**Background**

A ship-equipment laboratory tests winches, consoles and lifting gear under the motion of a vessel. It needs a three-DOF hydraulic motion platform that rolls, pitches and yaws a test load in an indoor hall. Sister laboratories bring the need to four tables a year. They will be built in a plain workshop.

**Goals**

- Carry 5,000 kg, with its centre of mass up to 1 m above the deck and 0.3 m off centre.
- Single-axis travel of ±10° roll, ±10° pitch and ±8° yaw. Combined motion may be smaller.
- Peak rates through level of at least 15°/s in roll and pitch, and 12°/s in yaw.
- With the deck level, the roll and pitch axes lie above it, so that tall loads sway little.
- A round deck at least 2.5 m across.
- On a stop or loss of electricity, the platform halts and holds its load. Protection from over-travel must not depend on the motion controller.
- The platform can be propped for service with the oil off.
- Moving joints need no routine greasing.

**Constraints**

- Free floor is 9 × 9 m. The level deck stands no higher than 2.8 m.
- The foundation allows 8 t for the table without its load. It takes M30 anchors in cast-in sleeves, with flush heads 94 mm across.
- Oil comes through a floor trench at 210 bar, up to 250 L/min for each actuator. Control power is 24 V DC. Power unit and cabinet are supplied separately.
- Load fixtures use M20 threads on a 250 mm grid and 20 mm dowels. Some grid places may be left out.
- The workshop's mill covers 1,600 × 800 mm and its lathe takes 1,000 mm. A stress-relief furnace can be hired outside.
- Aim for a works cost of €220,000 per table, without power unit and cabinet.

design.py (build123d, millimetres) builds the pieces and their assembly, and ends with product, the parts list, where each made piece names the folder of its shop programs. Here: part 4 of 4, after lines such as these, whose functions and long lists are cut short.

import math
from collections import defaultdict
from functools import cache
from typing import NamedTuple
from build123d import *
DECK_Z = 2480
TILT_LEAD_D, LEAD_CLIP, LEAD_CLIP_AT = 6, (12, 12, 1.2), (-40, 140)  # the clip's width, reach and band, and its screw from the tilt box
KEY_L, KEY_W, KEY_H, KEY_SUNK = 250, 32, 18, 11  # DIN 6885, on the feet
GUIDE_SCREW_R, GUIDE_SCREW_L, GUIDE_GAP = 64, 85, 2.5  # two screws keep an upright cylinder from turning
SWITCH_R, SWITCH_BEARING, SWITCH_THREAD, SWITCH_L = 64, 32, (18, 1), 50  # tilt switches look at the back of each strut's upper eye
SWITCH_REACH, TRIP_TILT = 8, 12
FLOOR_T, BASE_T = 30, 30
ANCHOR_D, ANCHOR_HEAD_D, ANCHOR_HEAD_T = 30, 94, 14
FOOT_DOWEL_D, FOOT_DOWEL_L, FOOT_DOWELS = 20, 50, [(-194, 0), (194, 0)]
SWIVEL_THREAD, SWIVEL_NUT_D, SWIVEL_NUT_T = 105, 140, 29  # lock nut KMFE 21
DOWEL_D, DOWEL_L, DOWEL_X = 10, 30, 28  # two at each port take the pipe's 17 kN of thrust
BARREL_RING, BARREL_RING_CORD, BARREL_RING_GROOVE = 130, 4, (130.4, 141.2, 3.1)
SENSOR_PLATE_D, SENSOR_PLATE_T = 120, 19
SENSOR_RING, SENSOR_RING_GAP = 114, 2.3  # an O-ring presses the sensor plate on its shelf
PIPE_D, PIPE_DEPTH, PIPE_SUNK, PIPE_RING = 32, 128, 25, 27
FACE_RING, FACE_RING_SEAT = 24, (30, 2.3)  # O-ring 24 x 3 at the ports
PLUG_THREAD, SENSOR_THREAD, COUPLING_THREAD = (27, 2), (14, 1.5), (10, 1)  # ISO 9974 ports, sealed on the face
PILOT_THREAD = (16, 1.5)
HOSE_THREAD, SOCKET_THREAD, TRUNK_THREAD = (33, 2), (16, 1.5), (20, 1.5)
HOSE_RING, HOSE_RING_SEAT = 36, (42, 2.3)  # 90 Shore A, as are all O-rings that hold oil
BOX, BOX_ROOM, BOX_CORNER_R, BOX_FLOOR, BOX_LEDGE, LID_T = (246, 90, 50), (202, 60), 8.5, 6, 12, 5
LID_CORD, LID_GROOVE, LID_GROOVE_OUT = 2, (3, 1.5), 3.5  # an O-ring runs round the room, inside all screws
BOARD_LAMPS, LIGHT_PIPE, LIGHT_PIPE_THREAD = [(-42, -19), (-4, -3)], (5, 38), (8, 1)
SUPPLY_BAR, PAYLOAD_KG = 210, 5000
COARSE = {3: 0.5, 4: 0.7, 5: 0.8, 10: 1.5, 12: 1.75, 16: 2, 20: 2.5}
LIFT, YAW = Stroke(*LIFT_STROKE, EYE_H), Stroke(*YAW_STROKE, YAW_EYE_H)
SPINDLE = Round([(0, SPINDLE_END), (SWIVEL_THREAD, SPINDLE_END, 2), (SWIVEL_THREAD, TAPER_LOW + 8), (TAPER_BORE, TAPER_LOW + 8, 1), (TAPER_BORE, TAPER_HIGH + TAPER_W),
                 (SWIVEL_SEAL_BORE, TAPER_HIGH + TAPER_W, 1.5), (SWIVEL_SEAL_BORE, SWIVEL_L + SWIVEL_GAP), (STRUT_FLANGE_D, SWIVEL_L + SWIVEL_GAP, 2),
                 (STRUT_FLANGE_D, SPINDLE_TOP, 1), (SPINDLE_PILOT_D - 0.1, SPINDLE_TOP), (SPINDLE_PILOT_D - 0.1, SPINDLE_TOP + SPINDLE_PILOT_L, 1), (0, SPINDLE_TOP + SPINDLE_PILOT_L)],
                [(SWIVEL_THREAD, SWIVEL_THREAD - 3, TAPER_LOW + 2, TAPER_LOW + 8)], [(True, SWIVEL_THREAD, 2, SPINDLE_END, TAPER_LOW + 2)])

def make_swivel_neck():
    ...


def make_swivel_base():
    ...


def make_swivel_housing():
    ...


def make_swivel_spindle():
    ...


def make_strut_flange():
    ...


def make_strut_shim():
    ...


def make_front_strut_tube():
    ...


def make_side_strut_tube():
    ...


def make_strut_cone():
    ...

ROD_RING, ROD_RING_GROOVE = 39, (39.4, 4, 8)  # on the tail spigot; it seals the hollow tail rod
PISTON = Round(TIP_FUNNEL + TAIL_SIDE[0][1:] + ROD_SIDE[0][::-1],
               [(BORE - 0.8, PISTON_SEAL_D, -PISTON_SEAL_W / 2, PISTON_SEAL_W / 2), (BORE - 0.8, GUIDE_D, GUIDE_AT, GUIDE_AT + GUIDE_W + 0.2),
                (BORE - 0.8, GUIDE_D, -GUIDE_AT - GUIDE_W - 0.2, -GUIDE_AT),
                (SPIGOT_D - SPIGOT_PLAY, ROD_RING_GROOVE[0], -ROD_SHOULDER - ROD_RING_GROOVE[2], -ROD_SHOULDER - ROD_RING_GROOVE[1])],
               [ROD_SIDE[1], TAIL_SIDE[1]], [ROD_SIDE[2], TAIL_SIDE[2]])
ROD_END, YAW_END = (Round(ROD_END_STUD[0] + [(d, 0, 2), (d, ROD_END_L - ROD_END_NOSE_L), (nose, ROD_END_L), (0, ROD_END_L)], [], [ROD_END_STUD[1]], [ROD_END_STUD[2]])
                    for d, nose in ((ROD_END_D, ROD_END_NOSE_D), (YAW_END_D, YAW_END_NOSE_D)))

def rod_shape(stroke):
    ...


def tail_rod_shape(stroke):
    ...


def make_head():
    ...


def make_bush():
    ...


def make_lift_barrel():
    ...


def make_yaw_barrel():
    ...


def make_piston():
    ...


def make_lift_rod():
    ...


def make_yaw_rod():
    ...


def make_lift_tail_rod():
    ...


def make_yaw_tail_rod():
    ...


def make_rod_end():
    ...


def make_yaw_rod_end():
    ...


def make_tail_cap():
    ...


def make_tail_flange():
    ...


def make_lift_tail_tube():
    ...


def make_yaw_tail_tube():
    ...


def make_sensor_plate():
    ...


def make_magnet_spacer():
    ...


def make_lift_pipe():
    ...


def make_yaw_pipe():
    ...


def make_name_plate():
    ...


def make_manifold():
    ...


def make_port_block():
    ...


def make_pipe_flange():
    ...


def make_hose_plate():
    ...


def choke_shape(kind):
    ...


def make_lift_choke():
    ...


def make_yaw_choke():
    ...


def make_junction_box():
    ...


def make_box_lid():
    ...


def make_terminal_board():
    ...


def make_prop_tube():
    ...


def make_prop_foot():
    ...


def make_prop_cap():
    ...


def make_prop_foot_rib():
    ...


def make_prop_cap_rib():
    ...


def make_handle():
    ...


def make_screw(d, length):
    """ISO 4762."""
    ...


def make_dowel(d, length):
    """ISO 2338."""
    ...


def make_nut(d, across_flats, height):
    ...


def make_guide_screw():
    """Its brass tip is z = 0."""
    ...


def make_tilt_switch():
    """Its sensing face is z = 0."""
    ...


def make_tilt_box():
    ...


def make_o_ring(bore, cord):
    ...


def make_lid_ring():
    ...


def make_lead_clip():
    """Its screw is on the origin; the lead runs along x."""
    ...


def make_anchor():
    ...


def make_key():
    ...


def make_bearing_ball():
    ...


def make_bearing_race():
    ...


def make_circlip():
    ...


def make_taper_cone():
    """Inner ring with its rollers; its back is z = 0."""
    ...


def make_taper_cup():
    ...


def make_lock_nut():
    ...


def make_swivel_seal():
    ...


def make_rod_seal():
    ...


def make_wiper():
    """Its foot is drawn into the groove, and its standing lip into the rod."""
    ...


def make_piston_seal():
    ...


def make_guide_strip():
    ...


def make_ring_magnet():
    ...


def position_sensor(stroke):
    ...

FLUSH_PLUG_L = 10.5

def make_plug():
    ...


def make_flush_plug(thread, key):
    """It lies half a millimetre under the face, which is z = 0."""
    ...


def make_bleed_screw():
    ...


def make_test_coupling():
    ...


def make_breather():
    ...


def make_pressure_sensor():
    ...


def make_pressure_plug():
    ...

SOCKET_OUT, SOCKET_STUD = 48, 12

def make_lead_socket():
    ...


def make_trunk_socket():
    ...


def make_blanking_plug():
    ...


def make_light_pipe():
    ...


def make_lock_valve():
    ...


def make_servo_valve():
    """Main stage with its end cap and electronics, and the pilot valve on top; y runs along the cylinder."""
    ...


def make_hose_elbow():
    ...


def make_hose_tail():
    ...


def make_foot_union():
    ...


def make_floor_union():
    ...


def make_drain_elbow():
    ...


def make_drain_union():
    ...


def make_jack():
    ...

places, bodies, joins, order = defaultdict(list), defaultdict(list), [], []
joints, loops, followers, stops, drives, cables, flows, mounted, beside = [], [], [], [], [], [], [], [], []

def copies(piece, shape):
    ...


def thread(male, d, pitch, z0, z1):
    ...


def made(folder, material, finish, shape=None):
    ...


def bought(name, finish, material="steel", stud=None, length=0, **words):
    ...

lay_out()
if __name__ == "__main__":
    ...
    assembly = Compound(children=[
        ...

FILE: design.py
        *copies("Swivel neck", make_swivel_neck()),  # Swivel neck
        *copies("Swivel base", make_swivel_base()),  # Swivel base
        *copies("Swivel housing", make_swivel_housing()),  # Swivel housing
        *copies("Swivel spindle", make_swivel_spindle()),  # Swivel spindle
        *copies("Strut flange", make_strut_flange()),  # Strut flange
        *copies("Strut shim", make_strut_shim()),  # Strut shim
        *copies("Front strut tube", make_front_strut_tube()),  # Front strut tube
        *copies("Side strut tube", make_side_strut_tube()),  # Side strut tube
        *copies("Strut cone", make_strut_cone()),  # Strut cone
        *copies("Rod end", make_rod_end()),  # Rod end
        *copies("Yaw rod end", make_yaw_rod_end()),  # Yaw rod end
        *copies("Head", make_head()),  # Head
        *copies("Bush", make_bush()),  # Bush
        *copies("Lift barrel", make_lift_barrel()),  # Lift barrel
        *copies("Yaw barrel", make_yaw_barrel()),  # Yaw barrel
        *copies("Piston", make_piston()),  # Piston
        *copies("Lift rod", make_lift_rod()),  # Lift rod
        *copies("Yaw rod", make_yaw_rod()),  # Yaw rod
        *copies("Lift tail rod", make_lift_tail_rod()),  # Lift tail rod
        *copies("Yaw tail rod", make_yaw_tail_rod()),  # Yaw tail rod
        *copies("Tail cap", make_tail_cap()),  # Tail cap
        *copies("Tail flange", make_tail_flange()),  # Tail flange
        *copies("Lift tail tube", make_lift_tail_tube()),  # Lift tail tube
        *copies("Yaw tail tube", make_yaw_tail_tube()),  # Yaw tail tube
        *copies("Sensor plate", make_sensor_plate()),  # Sensor plate
        *copies("Magnet spacer", make_magnet_spacer()),  # Magnet spacer
        *copies("Manifold", make_manifold()),  # Manifold
        *copies("Port block", make_port_block()),  # Port block
        *copies("Lift pipe", make_lift_pipe()),  # Lift pipe
        *copies("Yaw pipe", make_yaw_pipe()),  # Yaw pipe
        *copies("Pipe flange", make_pipe_flange()),  # Pipe flange
        *copies("Hose plate", make_hose_plate()),  # Hose plate
        *copies("Lift choke", make_lift_choke()),  # Lift choke
        *copies("Yaw choke", make_yaw_choke()),  # Yaw choke
        *copies("Name plate", make_name_plate()),  # Name plate
        *copies("Junction box", make_junction_box()),  # Junction box
        *copies("Box lid", make_box_lid()),  # Box lid
        *copies("Terminal board", make_terminal_board()),  # Terminal board
        *copies("Prop tube", make_prop_tube()),  # Prop tube
        *copies("Prop foot", make_prop_foot()),  # Prop foot
        *copies("Prop cap", make_prop_cap()),  # Prop cap
        *copies("Prop foot rib", make_prop_foot_rib()),  # Prop foot rib
        *copies("Prop cap rib", make_prop_cap_rib()),  # Prop cap rib
        *copies("Handle", make_handle()),  # Handle
        *copies("Anchor", make_anchor()),  # Anchor
        *copies("Key", make_key()),  # Key
        *copies("Dowel", make_dowel(DOWEL_D, DOWEL_L)),  # Dowel
        *copies("Foot dowel", make_dowel(FOOT_DOWEL_D, FOOT_DOWEL_L)),  # Foot dowel
        *copies("Seat dowel", make_dowel(FOOT_DOWEL_D, FOOT_DOWEL_L)),  # Seat dowel
        *copies("Guide screw", make_guide_screw()),  # Guide screw
        *copies("Guide nut", make_nut(12, 18, 10.8)),  # Guide nut
        *copies("Tilt switch", make_tilt_switch()),  # Tilt switch
        *copies("Switch nut", make_nut(SWITCH_THREAD[0], 24, 4)),  # Switch nut
        *copies("Tilt box", make_tilt_box()),  # Tilt box
        *copies("Lead clip", make_lead_clip()),  # Lead clip
        *copies("Bearing ball", make_bearing_ball()),  # Bearing ball
        *copies("Bearing race", make_bearing_race()),  # Bearing race
        *copies("Circlip", make_circlip()),  # Circlip
        *copies("Taper cone", make_taper_cone()),  # Taper cone
        *copies("Taper cup", make_taper_cup()),  # Taper cup
        *copies("Lock nut", make_lock_nut()),  # Lock nut
        *copies("Swivel seal", make_swivel_seal()),  # Swivel seal
        *copies("Rod seal", make_rod_seal()),  # Rod seal
        *copies("Wiper", make_wiper()),  # Wiper
        *copies("Piston seal", make_piston_seal()),  # Piston seal
        *copies("Guide strip", make_guide_strip()),  # Guide strip
        *copies("Ring magnet", make_ring_magnet()),  # Ring magnet
        *copies("Plug", make_plug()),  # Plug
        *copies("Flush plug", make_flush_plug(PLUG_THREAD, 12)),  # Flush plug
        *copies("Pilot plug", make_flush_plug(PILOT_THREAD, 8)),  # Pilot plug
        *copies("Blanking plug", make_blanking_plug()),  # Blanking plug
        *copies("Light pipe", make_light_pipe()),  # Light pipe
        *copies("Bleed screw", make_bleed_screw()),  # Bleed screw
        *copies("Test coupling", make_test_coupling()),  # Test coupling
        *copies("Breather", make_breather()),  # Breather
        *copies("Pressure sensor", make_pressure_sensor()),  # Pressure sensor
        *copies("Pressure plug", make_pressure_plug()),  # Pressure plug
        *copies("Lead socket", make_lead_socket()),  # Lead socket
        *copies("Lock socket", make_lead_socket()),  # Lock socket
        *copies("Valve socket", make_lead_socket()),  # Valve socket
        *copies("Tilt socket", make_lead_socket()),  # Tilt socket
        *copies("Trunk socket", make_trunk_socket()),  # Trunk socket
        *copies("Lock valve", make_lock_valve()),  # Lock valve
        *copies("Servo valve", make_servo_valve()),  # Servo valve
        *copies("Hose elbow", make_hose_elbow()),  # Hose elbow
        *copies("Hose tail", make_hose_tail()),  # Hose tail
        *copies("Foot union", make_foot_union()),  # Foot union
        *copies("Floor union", make_floor_union()),  # Floor union
        *copies("Drain elbow", make_drain_elbow()),  # Drain elbow
        *copies("Drain union", make_drain_union()),  # Drain union
        *copies("Jack", make_jack()),  # Jack
        *copies("Sensor socket", make_lead_socket()),  # Sensor socket
        *copies("Lift position sensor", position_sensor(LIFT)),  # Lift position sensor
        *copies("Yaw position sensor", position_sensor(YAW)),  # Yaw position sensor
        *copies("Barrel O-ring", make_o_ring(BARREL_RING, BARREL_RING_CORD)),  # Barrel O-ring
        *copies("Port O-ring", make_o_ring(FACE_RING, 3)),  # Port O-ring
        *copies("Pipe O-ring", make_o_ring(PIPE_RING, 3)),  # Pipe O-ring
        *copies("Plate O-ring", make_o_ring(HOSE_RING, 3)),  # Plate O-ring
        *copies("Rod O-ring", make_o_ring(ROD_RING, 3)),  # Rod O-ring
        *copies("Sensor O-ring", make_o_ring(SENSOR_RING, 3)),  # Sensor O-ring
        *copies("Lid O-ring", make_lid_ring()),  # Lid O-ring
        *copies("Screw M20x60", make_screw(20, 60)),  # Screw M20x60
        *copies("Screw M20x55", make_screw(20, 55)),  # Screw M20x55
        *copies("Screw M16x70", make_screw(16, 70)),  # Screw M16x70
        *copies("Screw M16x60", make_screw(16, 60)),  # Screw M16x60
        *copies("Screw M16x50", make_screw(16, 50)),  # Screw M16x50
        *copies("Screw M12x190", make_screw(12, 190)),  # Screw M12x190
        *copies("Screw M12x170", make_screw(12, 170)),  # Screw M12x170
        *copies("Screw M12x120", make_screw(12, 120)),  # Screw M12x120
        *copies("Screw M10x120", make_screw(10, 120)),  # Screw M10x120
        *copies("Screw M10x55", make_screw(10, 55)),  # Screw M10x55
        *copies("Screw M10x45", make_screw(10, 45)),  # Screw M10x45
        *copies("Screw M10x30", make_screw(10, 30)),  # Screw M10x30
        *copies("Screw M10x20", make_screw(10, 20)),  # Screw M10x20
        *copies("Screw M5x50", make_screw(5, 50)),  # Screw M5x50
        *copies("Screw M5x20", make_screw(5, 20)),  # Screw M5x20
        *copies("Screw M4x25", make_screw(4, 25)),  # Screw M4x25
        *copies("Screw M4x12", make_screw(4, 12)),  # Screw M4x12
        *copies("Screw M3x8", make_screw(3, 8)),  # Screw M3x8
    ])

    S355, C45, CRMO, SHAFT, ALUMINIUM = "structural steel S355", "steel C45", "alloy steel 42CrMo4", "hardened shaft steel", "aluminium 6061-T6"
    CAST_STEEL = "cast steel"
    YELLOW, ORANGE, GREY, BLUE = "#f8d800 paint", "#e65408 paint", "#b6b6b4 paint", "#1c3fa0 paint"
    BLACKENED, NICKEL, DARK_GREY, ZINC = "blackened steel", "nickel", "#6b6560 paint", "zinc steel"
    BALL_BEARING = "maintenance-free spherical plain bearing GE 60 FW-2RS, 60 x 105 x 63, PTFE on chrome"
    TAPER_BEARING = "taper roller bearing 32022 X, 110 x 170 x 38"
    PRESSURE_SENSOR = "pressure sensor 0-40 MPa, 4-20 mA, 24 V, M14x1.5, with keyed angle plug"
    product = {
        "name": "Three-axis hydraulic swing table",
        "yearly": 4,
        "pieces": {
            "Deck half": made("deck_half", S355, YELLOW),
            "Rim segment": made("rim_segment", S355, YELLOW),
            "Rear rim segment": made("rear_rim_segment", S355, YELLOW),
            "Side flange": made("side_flange", S355, YELLOW),
            "Rear flange": made("rear_flange", S355, YELLOW),
            "Beam": made("beam", S355, YELLOW),
            "Web": made("web", S355, YELLOW),
            "Stiffener": made("stiffener", S355, YELLOW),
            "Hub ring": made("hub_ring", S355, YELLOW),
            "Gusset": made("gusset", S355, YELLOW),
            "Datum block": made("datum_block", S355, YELLOW),
            "Deck seat": made("deck_seat", S355, BLACKENED),
            "Upper pad": made("lined_pad", S355, YELLOW),
            "Upper liner": made("liner", S355, YELLOW),
            "Upper clevis": made("dowelled_clevis", CAST_STEEL, YELLOW),
            "Pedestal pad": made("lined_pad", S355, ORANGE),
            "Pedestal liner": made("liner", S355, ORANGE),
            "Pedestal clevis": made("dowelled_clevis", CAST_STEEL, ORANGE),
            "Switch clevis": made("switch_clevis", CAST_STEEL, YELLOW),
            "Pad": made("pad", S355, ORANGE),
            "Clevis": made("clevis", CAST_STEEL, ORANGE),
            "Guide clevis": made("guide_clevis", CAST_STEEL, ORANGE),
            "Eye": made("eye", S355, ORANGE),
            "Tail eye": made("eye", S355, GREY),
            "Yaw eye": made("yaw_eye", S355, ORANGE),
            "Strut eye": made("strut_eye", S355, ORANGE),
            "Guide stud": made("guide_stud", "phosphor bronze", "bronze"),
            "Pin": made("pin", CRMO, BLACKENED),
            "Pin cap": made("pin_cap", CRMO, BLACKENED),
            "Sleeve": made("sleeve", CRMO, BLACKENED),
            "Foot floor plate": made("foot_floor_plate", S355, ORANGE),
            "Foot base": made("foot_base", S355, ORANGE),
            "Foot front": made("foot_front", S355, ORANGE),
            "Foot back": made("foot_back", S355, ORANGE),
            "Foot side": made("foot_side", S355, ORANGE),
            "Shoe floor plate": made("shoe_floor_plate", S355, ORANGE),
            "Shoe base": made("shoe_base", S355, ORANGE),
            "Shoe side": made("shoe_side", S355, ORANGE),
            "Shoe pad": made("shoe_pad", S355, ORANGE),
            "Shoe back": made("shoe_back", S355, ORANGE),
            "Shoe lid": made("shoe_lid", S355, ORANGE),
            "Pedestal floor plate": made("pedestal_floor_plate", S355, ORANGE),
            "Pedestal base": made("pedestal_base", S355, ORANGE),
            "Column side": made("column_side", S355, ORANGE),
            "Column back": made("column_back", S355, ORANGE),
            "Column front": made("column_front", S355, ORANGE),
            "Column lid": made("column_lid", S355, ORANGE),
            "Brace side": made("brace_side", S355, ORANGE),
            "Brace slope": made("brace_slope", S355, ORANGE),
            "Service plate": made("service_plate", S355, GREY),
            "Swivel neck": made("swivel_neck", S355, ORANGE),
            "Swivel base": made("swivel_base", S355, ORANGE),
            "Swivel housing": made("swivel_housing", S355, ORANGE),
            "Swivel spindle": made("swivel_spindle", CRMO, ORANGE, SPINDLE),
            "Strut flange": made("strut_flange", S355, ORANGE),
            "Strut shim": made("strut_shim", S355, ORANGE),
            "Front strut tube": made("front_strut_tube", S355, ORANGE),
            "Side strut tube": made("side_strut_tube", S355, ORANGE),
            "Strut cone": made("strut_cone", S355, ORANGE),
            "Rod end": made("rod_end", S355, ORANGE, ROD_END),
            "Yaw rod end": made("yaw_rod_end", S355, ORANGE, YAW_END),
            "Head": made("head", C45, GREY),
            "Bush": made("bush", "phosphor bronze", "bronze"),
            "Lift barrel": made("lift_barrel", S355, GREY),
            "Yaw barrel": made("yaw_barrel", S355, GREY),
            "Piston": made("piston", CRMO, "steel", PISTON),
            "Lift rod": made("lift_rod", SHAFT, "chrome", rod_shape(LIFT)),
            "Yaw rod": made("yaw_rod", SHAFT, "chrome", rod_shape(YAW)),
            "Lift tail rod": made("lift_tail_rod", SHAFT, "chrome", tail_rod_shape(LIFT)),
            "Yaw tail rod": made("yaw_tail_rod", SHAFT, "chrome", tail_rod_shape(YAW)),
            "Tail cap": made("tail_cap", S355, GREY),
            "Tail flange": made("tail_flange", S355, GREY),
            "Lift tail tube": made("lift_tail_tube", S355, GREY),
            "Yaw tail tube": made("yaw_tail_tube", S355, GREY),
            "Sensor plate": made("sensor_plate", "stainless steel 304", "stainless steel"),
            "Magnet spacer": made("magnet_spacer", "stainless steel 304", "stainless steel"),
            "Manifold": made("manifold", C45, DARK_GREY),
            "Port block": made("port_block", C45, NICKEL),
            "Lift pipe": made("lift_pipe", S355, NICKEL),
            "Yaw pipe": made("yaw_pipe", S355, NICKEL),
            "Pipe flange": made("pipe_flange", S355, NICKEL),
            "Hose plate": made("hose_plate", C45, NICKEL),
            "Lift choke": made("lift_choke", CRMO, BLACKENED, choke_shape("Lift")),
            "Yaw choke": made("yaw_choke", CRMO, BLACKENED, choke_shape("Yaw")),
            "Name plate": made("name_plate", "stainless steel 304", "stainless steel"),
            "Junction box": made("junction_box", ALUMINIUM, "anodised aluminium"),
            "Box lid": made("box_lid", "aluminium 5052-H32", "anodised aluminium"),
            "Terminal board": made("terminal_board", "FR4", "green plastic"),
            "Prop tube": made("prop_tube", S355, ORANGE),
            "Prop foot": made("prop_foot", S355, ORANGE),
            "Prop cap": made("prop_cap", S355, ORANGE),
            "Prop foot rib": made("prop_foot_rib", S355, ORANGE),
            "Prop cap rib": made("prop_cap_rib", S355, ORANGE),
            "Handle": made("handle", "mild steel S235", YELLOW),
            "Anchor": bought("flush-head anchor screw M30, into the foundation's cast-in sleeve", BLACKENED, hosted=True, threads=[thread(True, ANCHOR_D, 3.5, FLOOR_T - ANCHOR_HEAD_T, 0)]),
            "Key": bought(f"parallel key DIN 6885 C {KEY_W}x{KEY_H}x{KEY_L}", "steel"),
            "Dowel": {"bought": f"ISO2338 {DOWEL_D}x{DOWEL_L}"},
            "Foot dowel": {"bought": f"ISO2338 {FOOT_DOWEL_D}x{FOOT_DOWEL_L}"},
            "Seat dowel": {"bought": f"ISO2338 {FOOT_DOWEL_D}x{FOOT_DOWEL_L}"},
            "Guide screw": bought(f"socket thrust screw M12x{GUIDE_SCREW_L} with brass tip", BLACKENED, threads=[thread(True, 12, COARSE[12], GUIDE_SCREW_L, 4.5)]),
            "Guide nut": {"bought": "ISO4032 M12", "finish": BLACKENED},
            "Tilt switch": bought(f"inductive switch M18x1, flush, {SWITCH_REACH} mm, normally closed, 24 V 10 mA, with lead and M12 plug", "nickel", "brass", threads=[thread(True, *SWITCH_THREAD, SWITCH_L, 0)], grams=70),
            "Switch nut": bought("thin nut M18x1", "nickel", "brass", threads=[thread(False, *SWITCH_THREAD, 0, 4)]),
            "Tilt box": bought("six-way M12 safety sensor box with AND logic and two test-pulsed outputs, 5 ms, 24 V, IP67", "yellow plastic", "PA6-GF30", grams=250),
            "Lead clip": bought(f"cable clamp (P-clip) DIN 3016-1 {TILT_LEAD_D}x{LEAD_CLIP[0]}", ZINC),
            "Bearing ball": bought(BALL_BEARING, "steel", grams=1800),
            "Bearing race": bought(BALL_BEARING, "steel", grams=900),
            "Circlip": bought("circlip (snap ring for bores) SB 105x2.5", BLACKENED, "spring steel", flexible=True),
            "Taper cone": bought(TAPER_BEARING, "steel", grams=2100),
            "Taper cup": bought(TAPER_BEARING, "steel", grams=950),
            "Lock nut": bought("lock nut KMFE 21, M105x2, with locking screw", "steel", threads=[thread(False, SWIVEL_THREAD, 2, 0, SWIVEL_NUT_T)]),
            "Swivel seal": bought("shaft seal DIN 3760 140x170x12 NBR", "black rubber", "rubber NBR"),
            "Rod seal": bought("rod seal ISO 5597 70x85x11.5, polyurethane", "blue plastic", "TPU"),
            "Wiper": bought("wiper seal ISO 6195 A 70x78x5/8, polyurethane", "black rubber", "TPU"),
            "Piston seal": bought("piston seal ISO 7425-1 125x109.5x6.3", "black rubber", "rubber NBR"),
            "Guide strip": bought("guide strip 9.5x1.55, bronze-filled PTFE", "brown plastic", "PTFE", flexible=True),
            "Ring magnet": bought("position magnet ring 60x30x15", "black plastic", "PA6-GF30", grams=90),
            "Lift position sensor": bought(f"magnetostrictive position sensor {LIFT.sensor} mm, 5 um, CANopen, 24 V", "stainless steel", "stainless steel 304", (18, 1.5), -SENSOR_PLATE_T, grams=550),
            "Yaw position sensor": bought(f"magnetostrictive position sensor {YAW.sensor} mm, 5 um, CANopen, 24 V", "stainless steel", "stainless steel 304", (18, 1.5), -SENSOR_PLATE_T, grams=600),
            "Plug": bought("port plug ISO 9974-4 M27x2 with seal", ZINC, "steel", PLUG_THREAD, 14),
            "Flush plug": bought("taper port plug DIN 906 M27x2, pre-coated with sealant", ZINC, "steel", PLUG_THREAD, FLUSH_PLUG_L),
            "Pilot plug": bought("taper port plug DIN 906 M16x1.5, pre-coated with sealant", ZINC, "steel", PILOT_THREAD, FLUSH_PLUG_L),
            "Blanking plug": bought("blanking plug M16x1.5, IP67", "nickel", "brass", SOCKET_THREAD, SOCKET_STUD),
            "Light pipe": bought("screw-in light pipe 5x38, M8x1, IP67", "clear", "PC", LIGHT_PIPE_THREAD, LID_T),
            "Bleed screw": bought("bleed screw M10x1", ZINC, "steel", COUPLING_THREAD, 9),
            "Test coupling": bought("test and bleed coupling M10x1 with cap", ZINC, "steel", COUPLING_THREAD, 9),
            "Breather": bought("sintered breather M10x1", "brass", "brass", COUPLING_THREAD, 9),
            "Pressure sensor": bought(PRESSURE_SENSOR, "stainless steel", "stainless steel 304", SENSOR_THREAD, 12, grams=130),
            "Pressure plug": bought(PRESSURE_SENSOR, "black plastic", "PA6", grams=35),
            "Lead socket": bought("M12 A-coded panel socket M16x1.5 with its plug, 4 A, IP67", "nickel", "brass", SOCKET_THREAD, SOCKET_STUD, grams=40),
            "Lock socket": bought("M12 T-coded panel socket M16x1.5 with its plug, 12 A, IP67", "nickel", "brass", SOCKET_THREAD, SOCKET_STUD, grams=40),
            "Valve socket": bought("M12 A-coded 8-pole panel socket M16x1.5 with its plug, 2 A, IP67", "nickel", "brass", SOCKET_THREAD, SOCKET_STUD, grams=40),
            "Tilt socket": bought("M12 B-coded panel socket M16x1.5 with its plug, 4 A, IP67", "nickel", "brass", SOCKET_THREAD, SOCKET_STUD, grams=40),
            "Sensor socket": bought("M12 A-coded panel socket M16x1.5 with its plug, 4 A, IP67", "brass", "brass", SOCKET_THREAD, SOCKET_STUD, grams=40),
            "Trunk socket": bought("M23 keyed 17-pole panel socket M20x1.5 with its plug, 9 A, IP67", "nickel", "brass", TRUNK_THREAD, SOCKET_STUD, grams=160),
            "Lock valve": bought("active cartridge lock valve ISO 7368 size 32, shuts both ways in 25 ms, drain at Y, with solenoid, shuttle between X and Z1 and 280 bar relief in its cover, 24 V 20 W, 350 bar", BLUE, grams=3900),
            "Servo valve": bought("three-stage servo valve ISO 10372-06-05, pilot fed from P and drained at Y, A and B to T when disabled, 250 L/min, 315 bar, 210 bar at T, 24 V 7 W", "#9a968c paint", grams=13000),
            "Hose elbow": bought("90 degree swivel hose fitting DN 25 for ISO 18752 spiral hose, 400 bar, M33x2", "#c4bc8a paint", "steel", HOSE_THREAD, 18, grams=2200),
            "Hose tail": bought("straight hose fitting DN 25 for ISO 18752 spiral hose, 400 bar, M33x2", ZINC, "steel", HOSE_THREAD, 18, grams=1000),
            "Foot union": bought("20 degree bulkhead hose fitting DN 25 for ISO 18752 spiral hose, 400 bar, M33x2", ZINC, "steel", HOSE_THREAD, FLOOR_T, grams=1300),
            "Floor union": bought("60 degree bulkhead hose fitting DN 25 for ISO 18752 spiral hose, 400 bar, M33x2", ZINC, "steel", HOSE_THREAD, FLOOR_T, grams=1300),
            "Drain elbow": bought("90 degree swivel hose fitting DN 8, M14x1.5", ZINC, "steel", SENSOR_THREAD, 12, grams=130),
            "Drain union": bought("bulkhead hose fitting DN 8, M14x1.5", ZINC, "steel", SENSOR_THREAD, FLOOR_T, grams=90),
            "Jack": bought("screw jack 5 t with flange foot and top plate", YELLOW, grams=8500),
            "Lid O-ring": bought(f"O-ring 165x{LID_CORD} NBR, laid round a rectangle", "black rubber", "rubber NBR"),
            "Barrel O-ring": {"bought": f"ORING {BARREL_RING}x{BARREL_RING_CORD}", "material": "rubber NBR"},
            **{f"{name} O-ring": {"bought": f"ORING {bore}x3", "material": "rubber NBR"} for name, bore in (("Port", FACE_RING), ("Pipe", PIPE_RING), ("Plate", HOSE_RING), ("Rod", ROD_RING), ("Sensor", SENSOR_RING))},
            **{name: {"bought": "ISO4762 " + name.split()[1], "finish": BLACKENED} for name in places if name.startswith("Screw")},  # class 12.9, set with thread locker
            "Screw M4x25": {"bought": "ISO4762 M4x25", "finish": "stainless steel"},  # non-magnetic A4, at the magnet
        },
        "bodies": dict(bodies),
        "joins": joins,
        # The controller keeps roll and pitch within 10 degrees and yaw within 8, and less where they combine, so that no strut tilts over
        # 11 degrees on its upper bearing. The strokes together could tilt it past the bearing's 17, so at 12 degrees a tilt switch opens the
        # safety relay. The lock valves stop all three cylinders within 57 ms (switch and tilt box 7, relay 10, solenoid 15, cartridge 25); a runaway
        # against the chokes needs at least 81 ms to reach 17 degrees. A range can only give each cylinder's own stroke
        "joints": joints,
        "loops": loops,
        "followers": followers,
        "stops": stops,
        "drives": drives,
        "tools": [{"on": "Deck half-1", "at": [0, 0, DECK_Z], "payload_kg": PAYLOAD_KG}],
        "carries": [{"on": ["Deck half-1", "Deck half-2"], "newtons": round(9.81 * PAYLOAD_KG)}],
        # Each junction box takes 24 V, 2.3 A from the cabinet through its trunk socket, fused at 3 A on the board, for two rails:
        #   24 V, 0.6 A for the electronics: servo valve 0.3 A, position sensor 0.15 A, three pressure sensors 20 mA each, tilt box 80 mA.
        #   24 V, 1.7 A for the two lock solenoids, looped through the cabinet's safety relay; the stop button, a tilt switch or a broken
        #   or bridged tilt lead cuts it, and the valves shut the cylinder off from its servo valve both ways. The same relay takes away
        #   the servo valves' enable and drops the power unit's supply valve.
        # Sockets 1 to 8: position sensor (CAN), upper and lower lock solenoid, pressure sensors in chambers B and A and before the lock (4-20 mA),
        # servo valve (10 V command, spool feedback), and on the pedestal the tilt box, whose two outputs are on while all six switches are closed.
        # The locks' leads and the tilt box's fit only their own sockets (M12 T-coded and B-coded) and headers (JST VH and PH); the rest are A-coded and XH,
        # with eight poles for the servo valve's six cores and four for the sensors.
        # Oil: a DN 25 supply hose at 210 bar and up to 235 L/min, a DN 25 return and a DN 8 drain, from the unions in the floor plates.
        # A stop from full flow adds 55 bar, so the 350 bar hoses see 265 at most.
        "cables": cables,
        "order": order,
        "stands": False,
        "part_of": "motion test installation with its foundation, power unit and control cabinet",
        "mounted": mounted,
        "beside": beside,
        "show": [
            {"move": {"left": 129, "right": -183, "yaw": -181}, "seconds": 0.95},
            {"move": {"left": -183, "right": 129, "yaw": 181}, "seconds": 1.6},
            {"move": {"left": -185, "right": -185, "yaw": 21}, "seconds": 1.6},
            {"move": {"left": 157, "right": 157, "yaw": 19}, "seconds": 1.75},
            {"move": {"left": -20, "right": -19, "yaw": -251}, "seconds": 1.1},
            {"move": {"left": -19, "right": -20, "yaw": 250}, "seconds": 2},
            {"move": {"left": 0, "right": 0, "yaw": 0}, "seconds": 1},
        ],
        "spec": {
            "grams": 6500000,
            "volts": 24,
            "watts": 160,  # valves and sensors; the power unit's pumps aren't counted
            "flows": flows,
            "mates": [["Deck half-1", "M20"]],
            "loads": [{"in": barrel, "bar": SUPPLY_BAR} for barrel in ("Lift barrel-1", "Yaw barrel-1")],
        },
    }
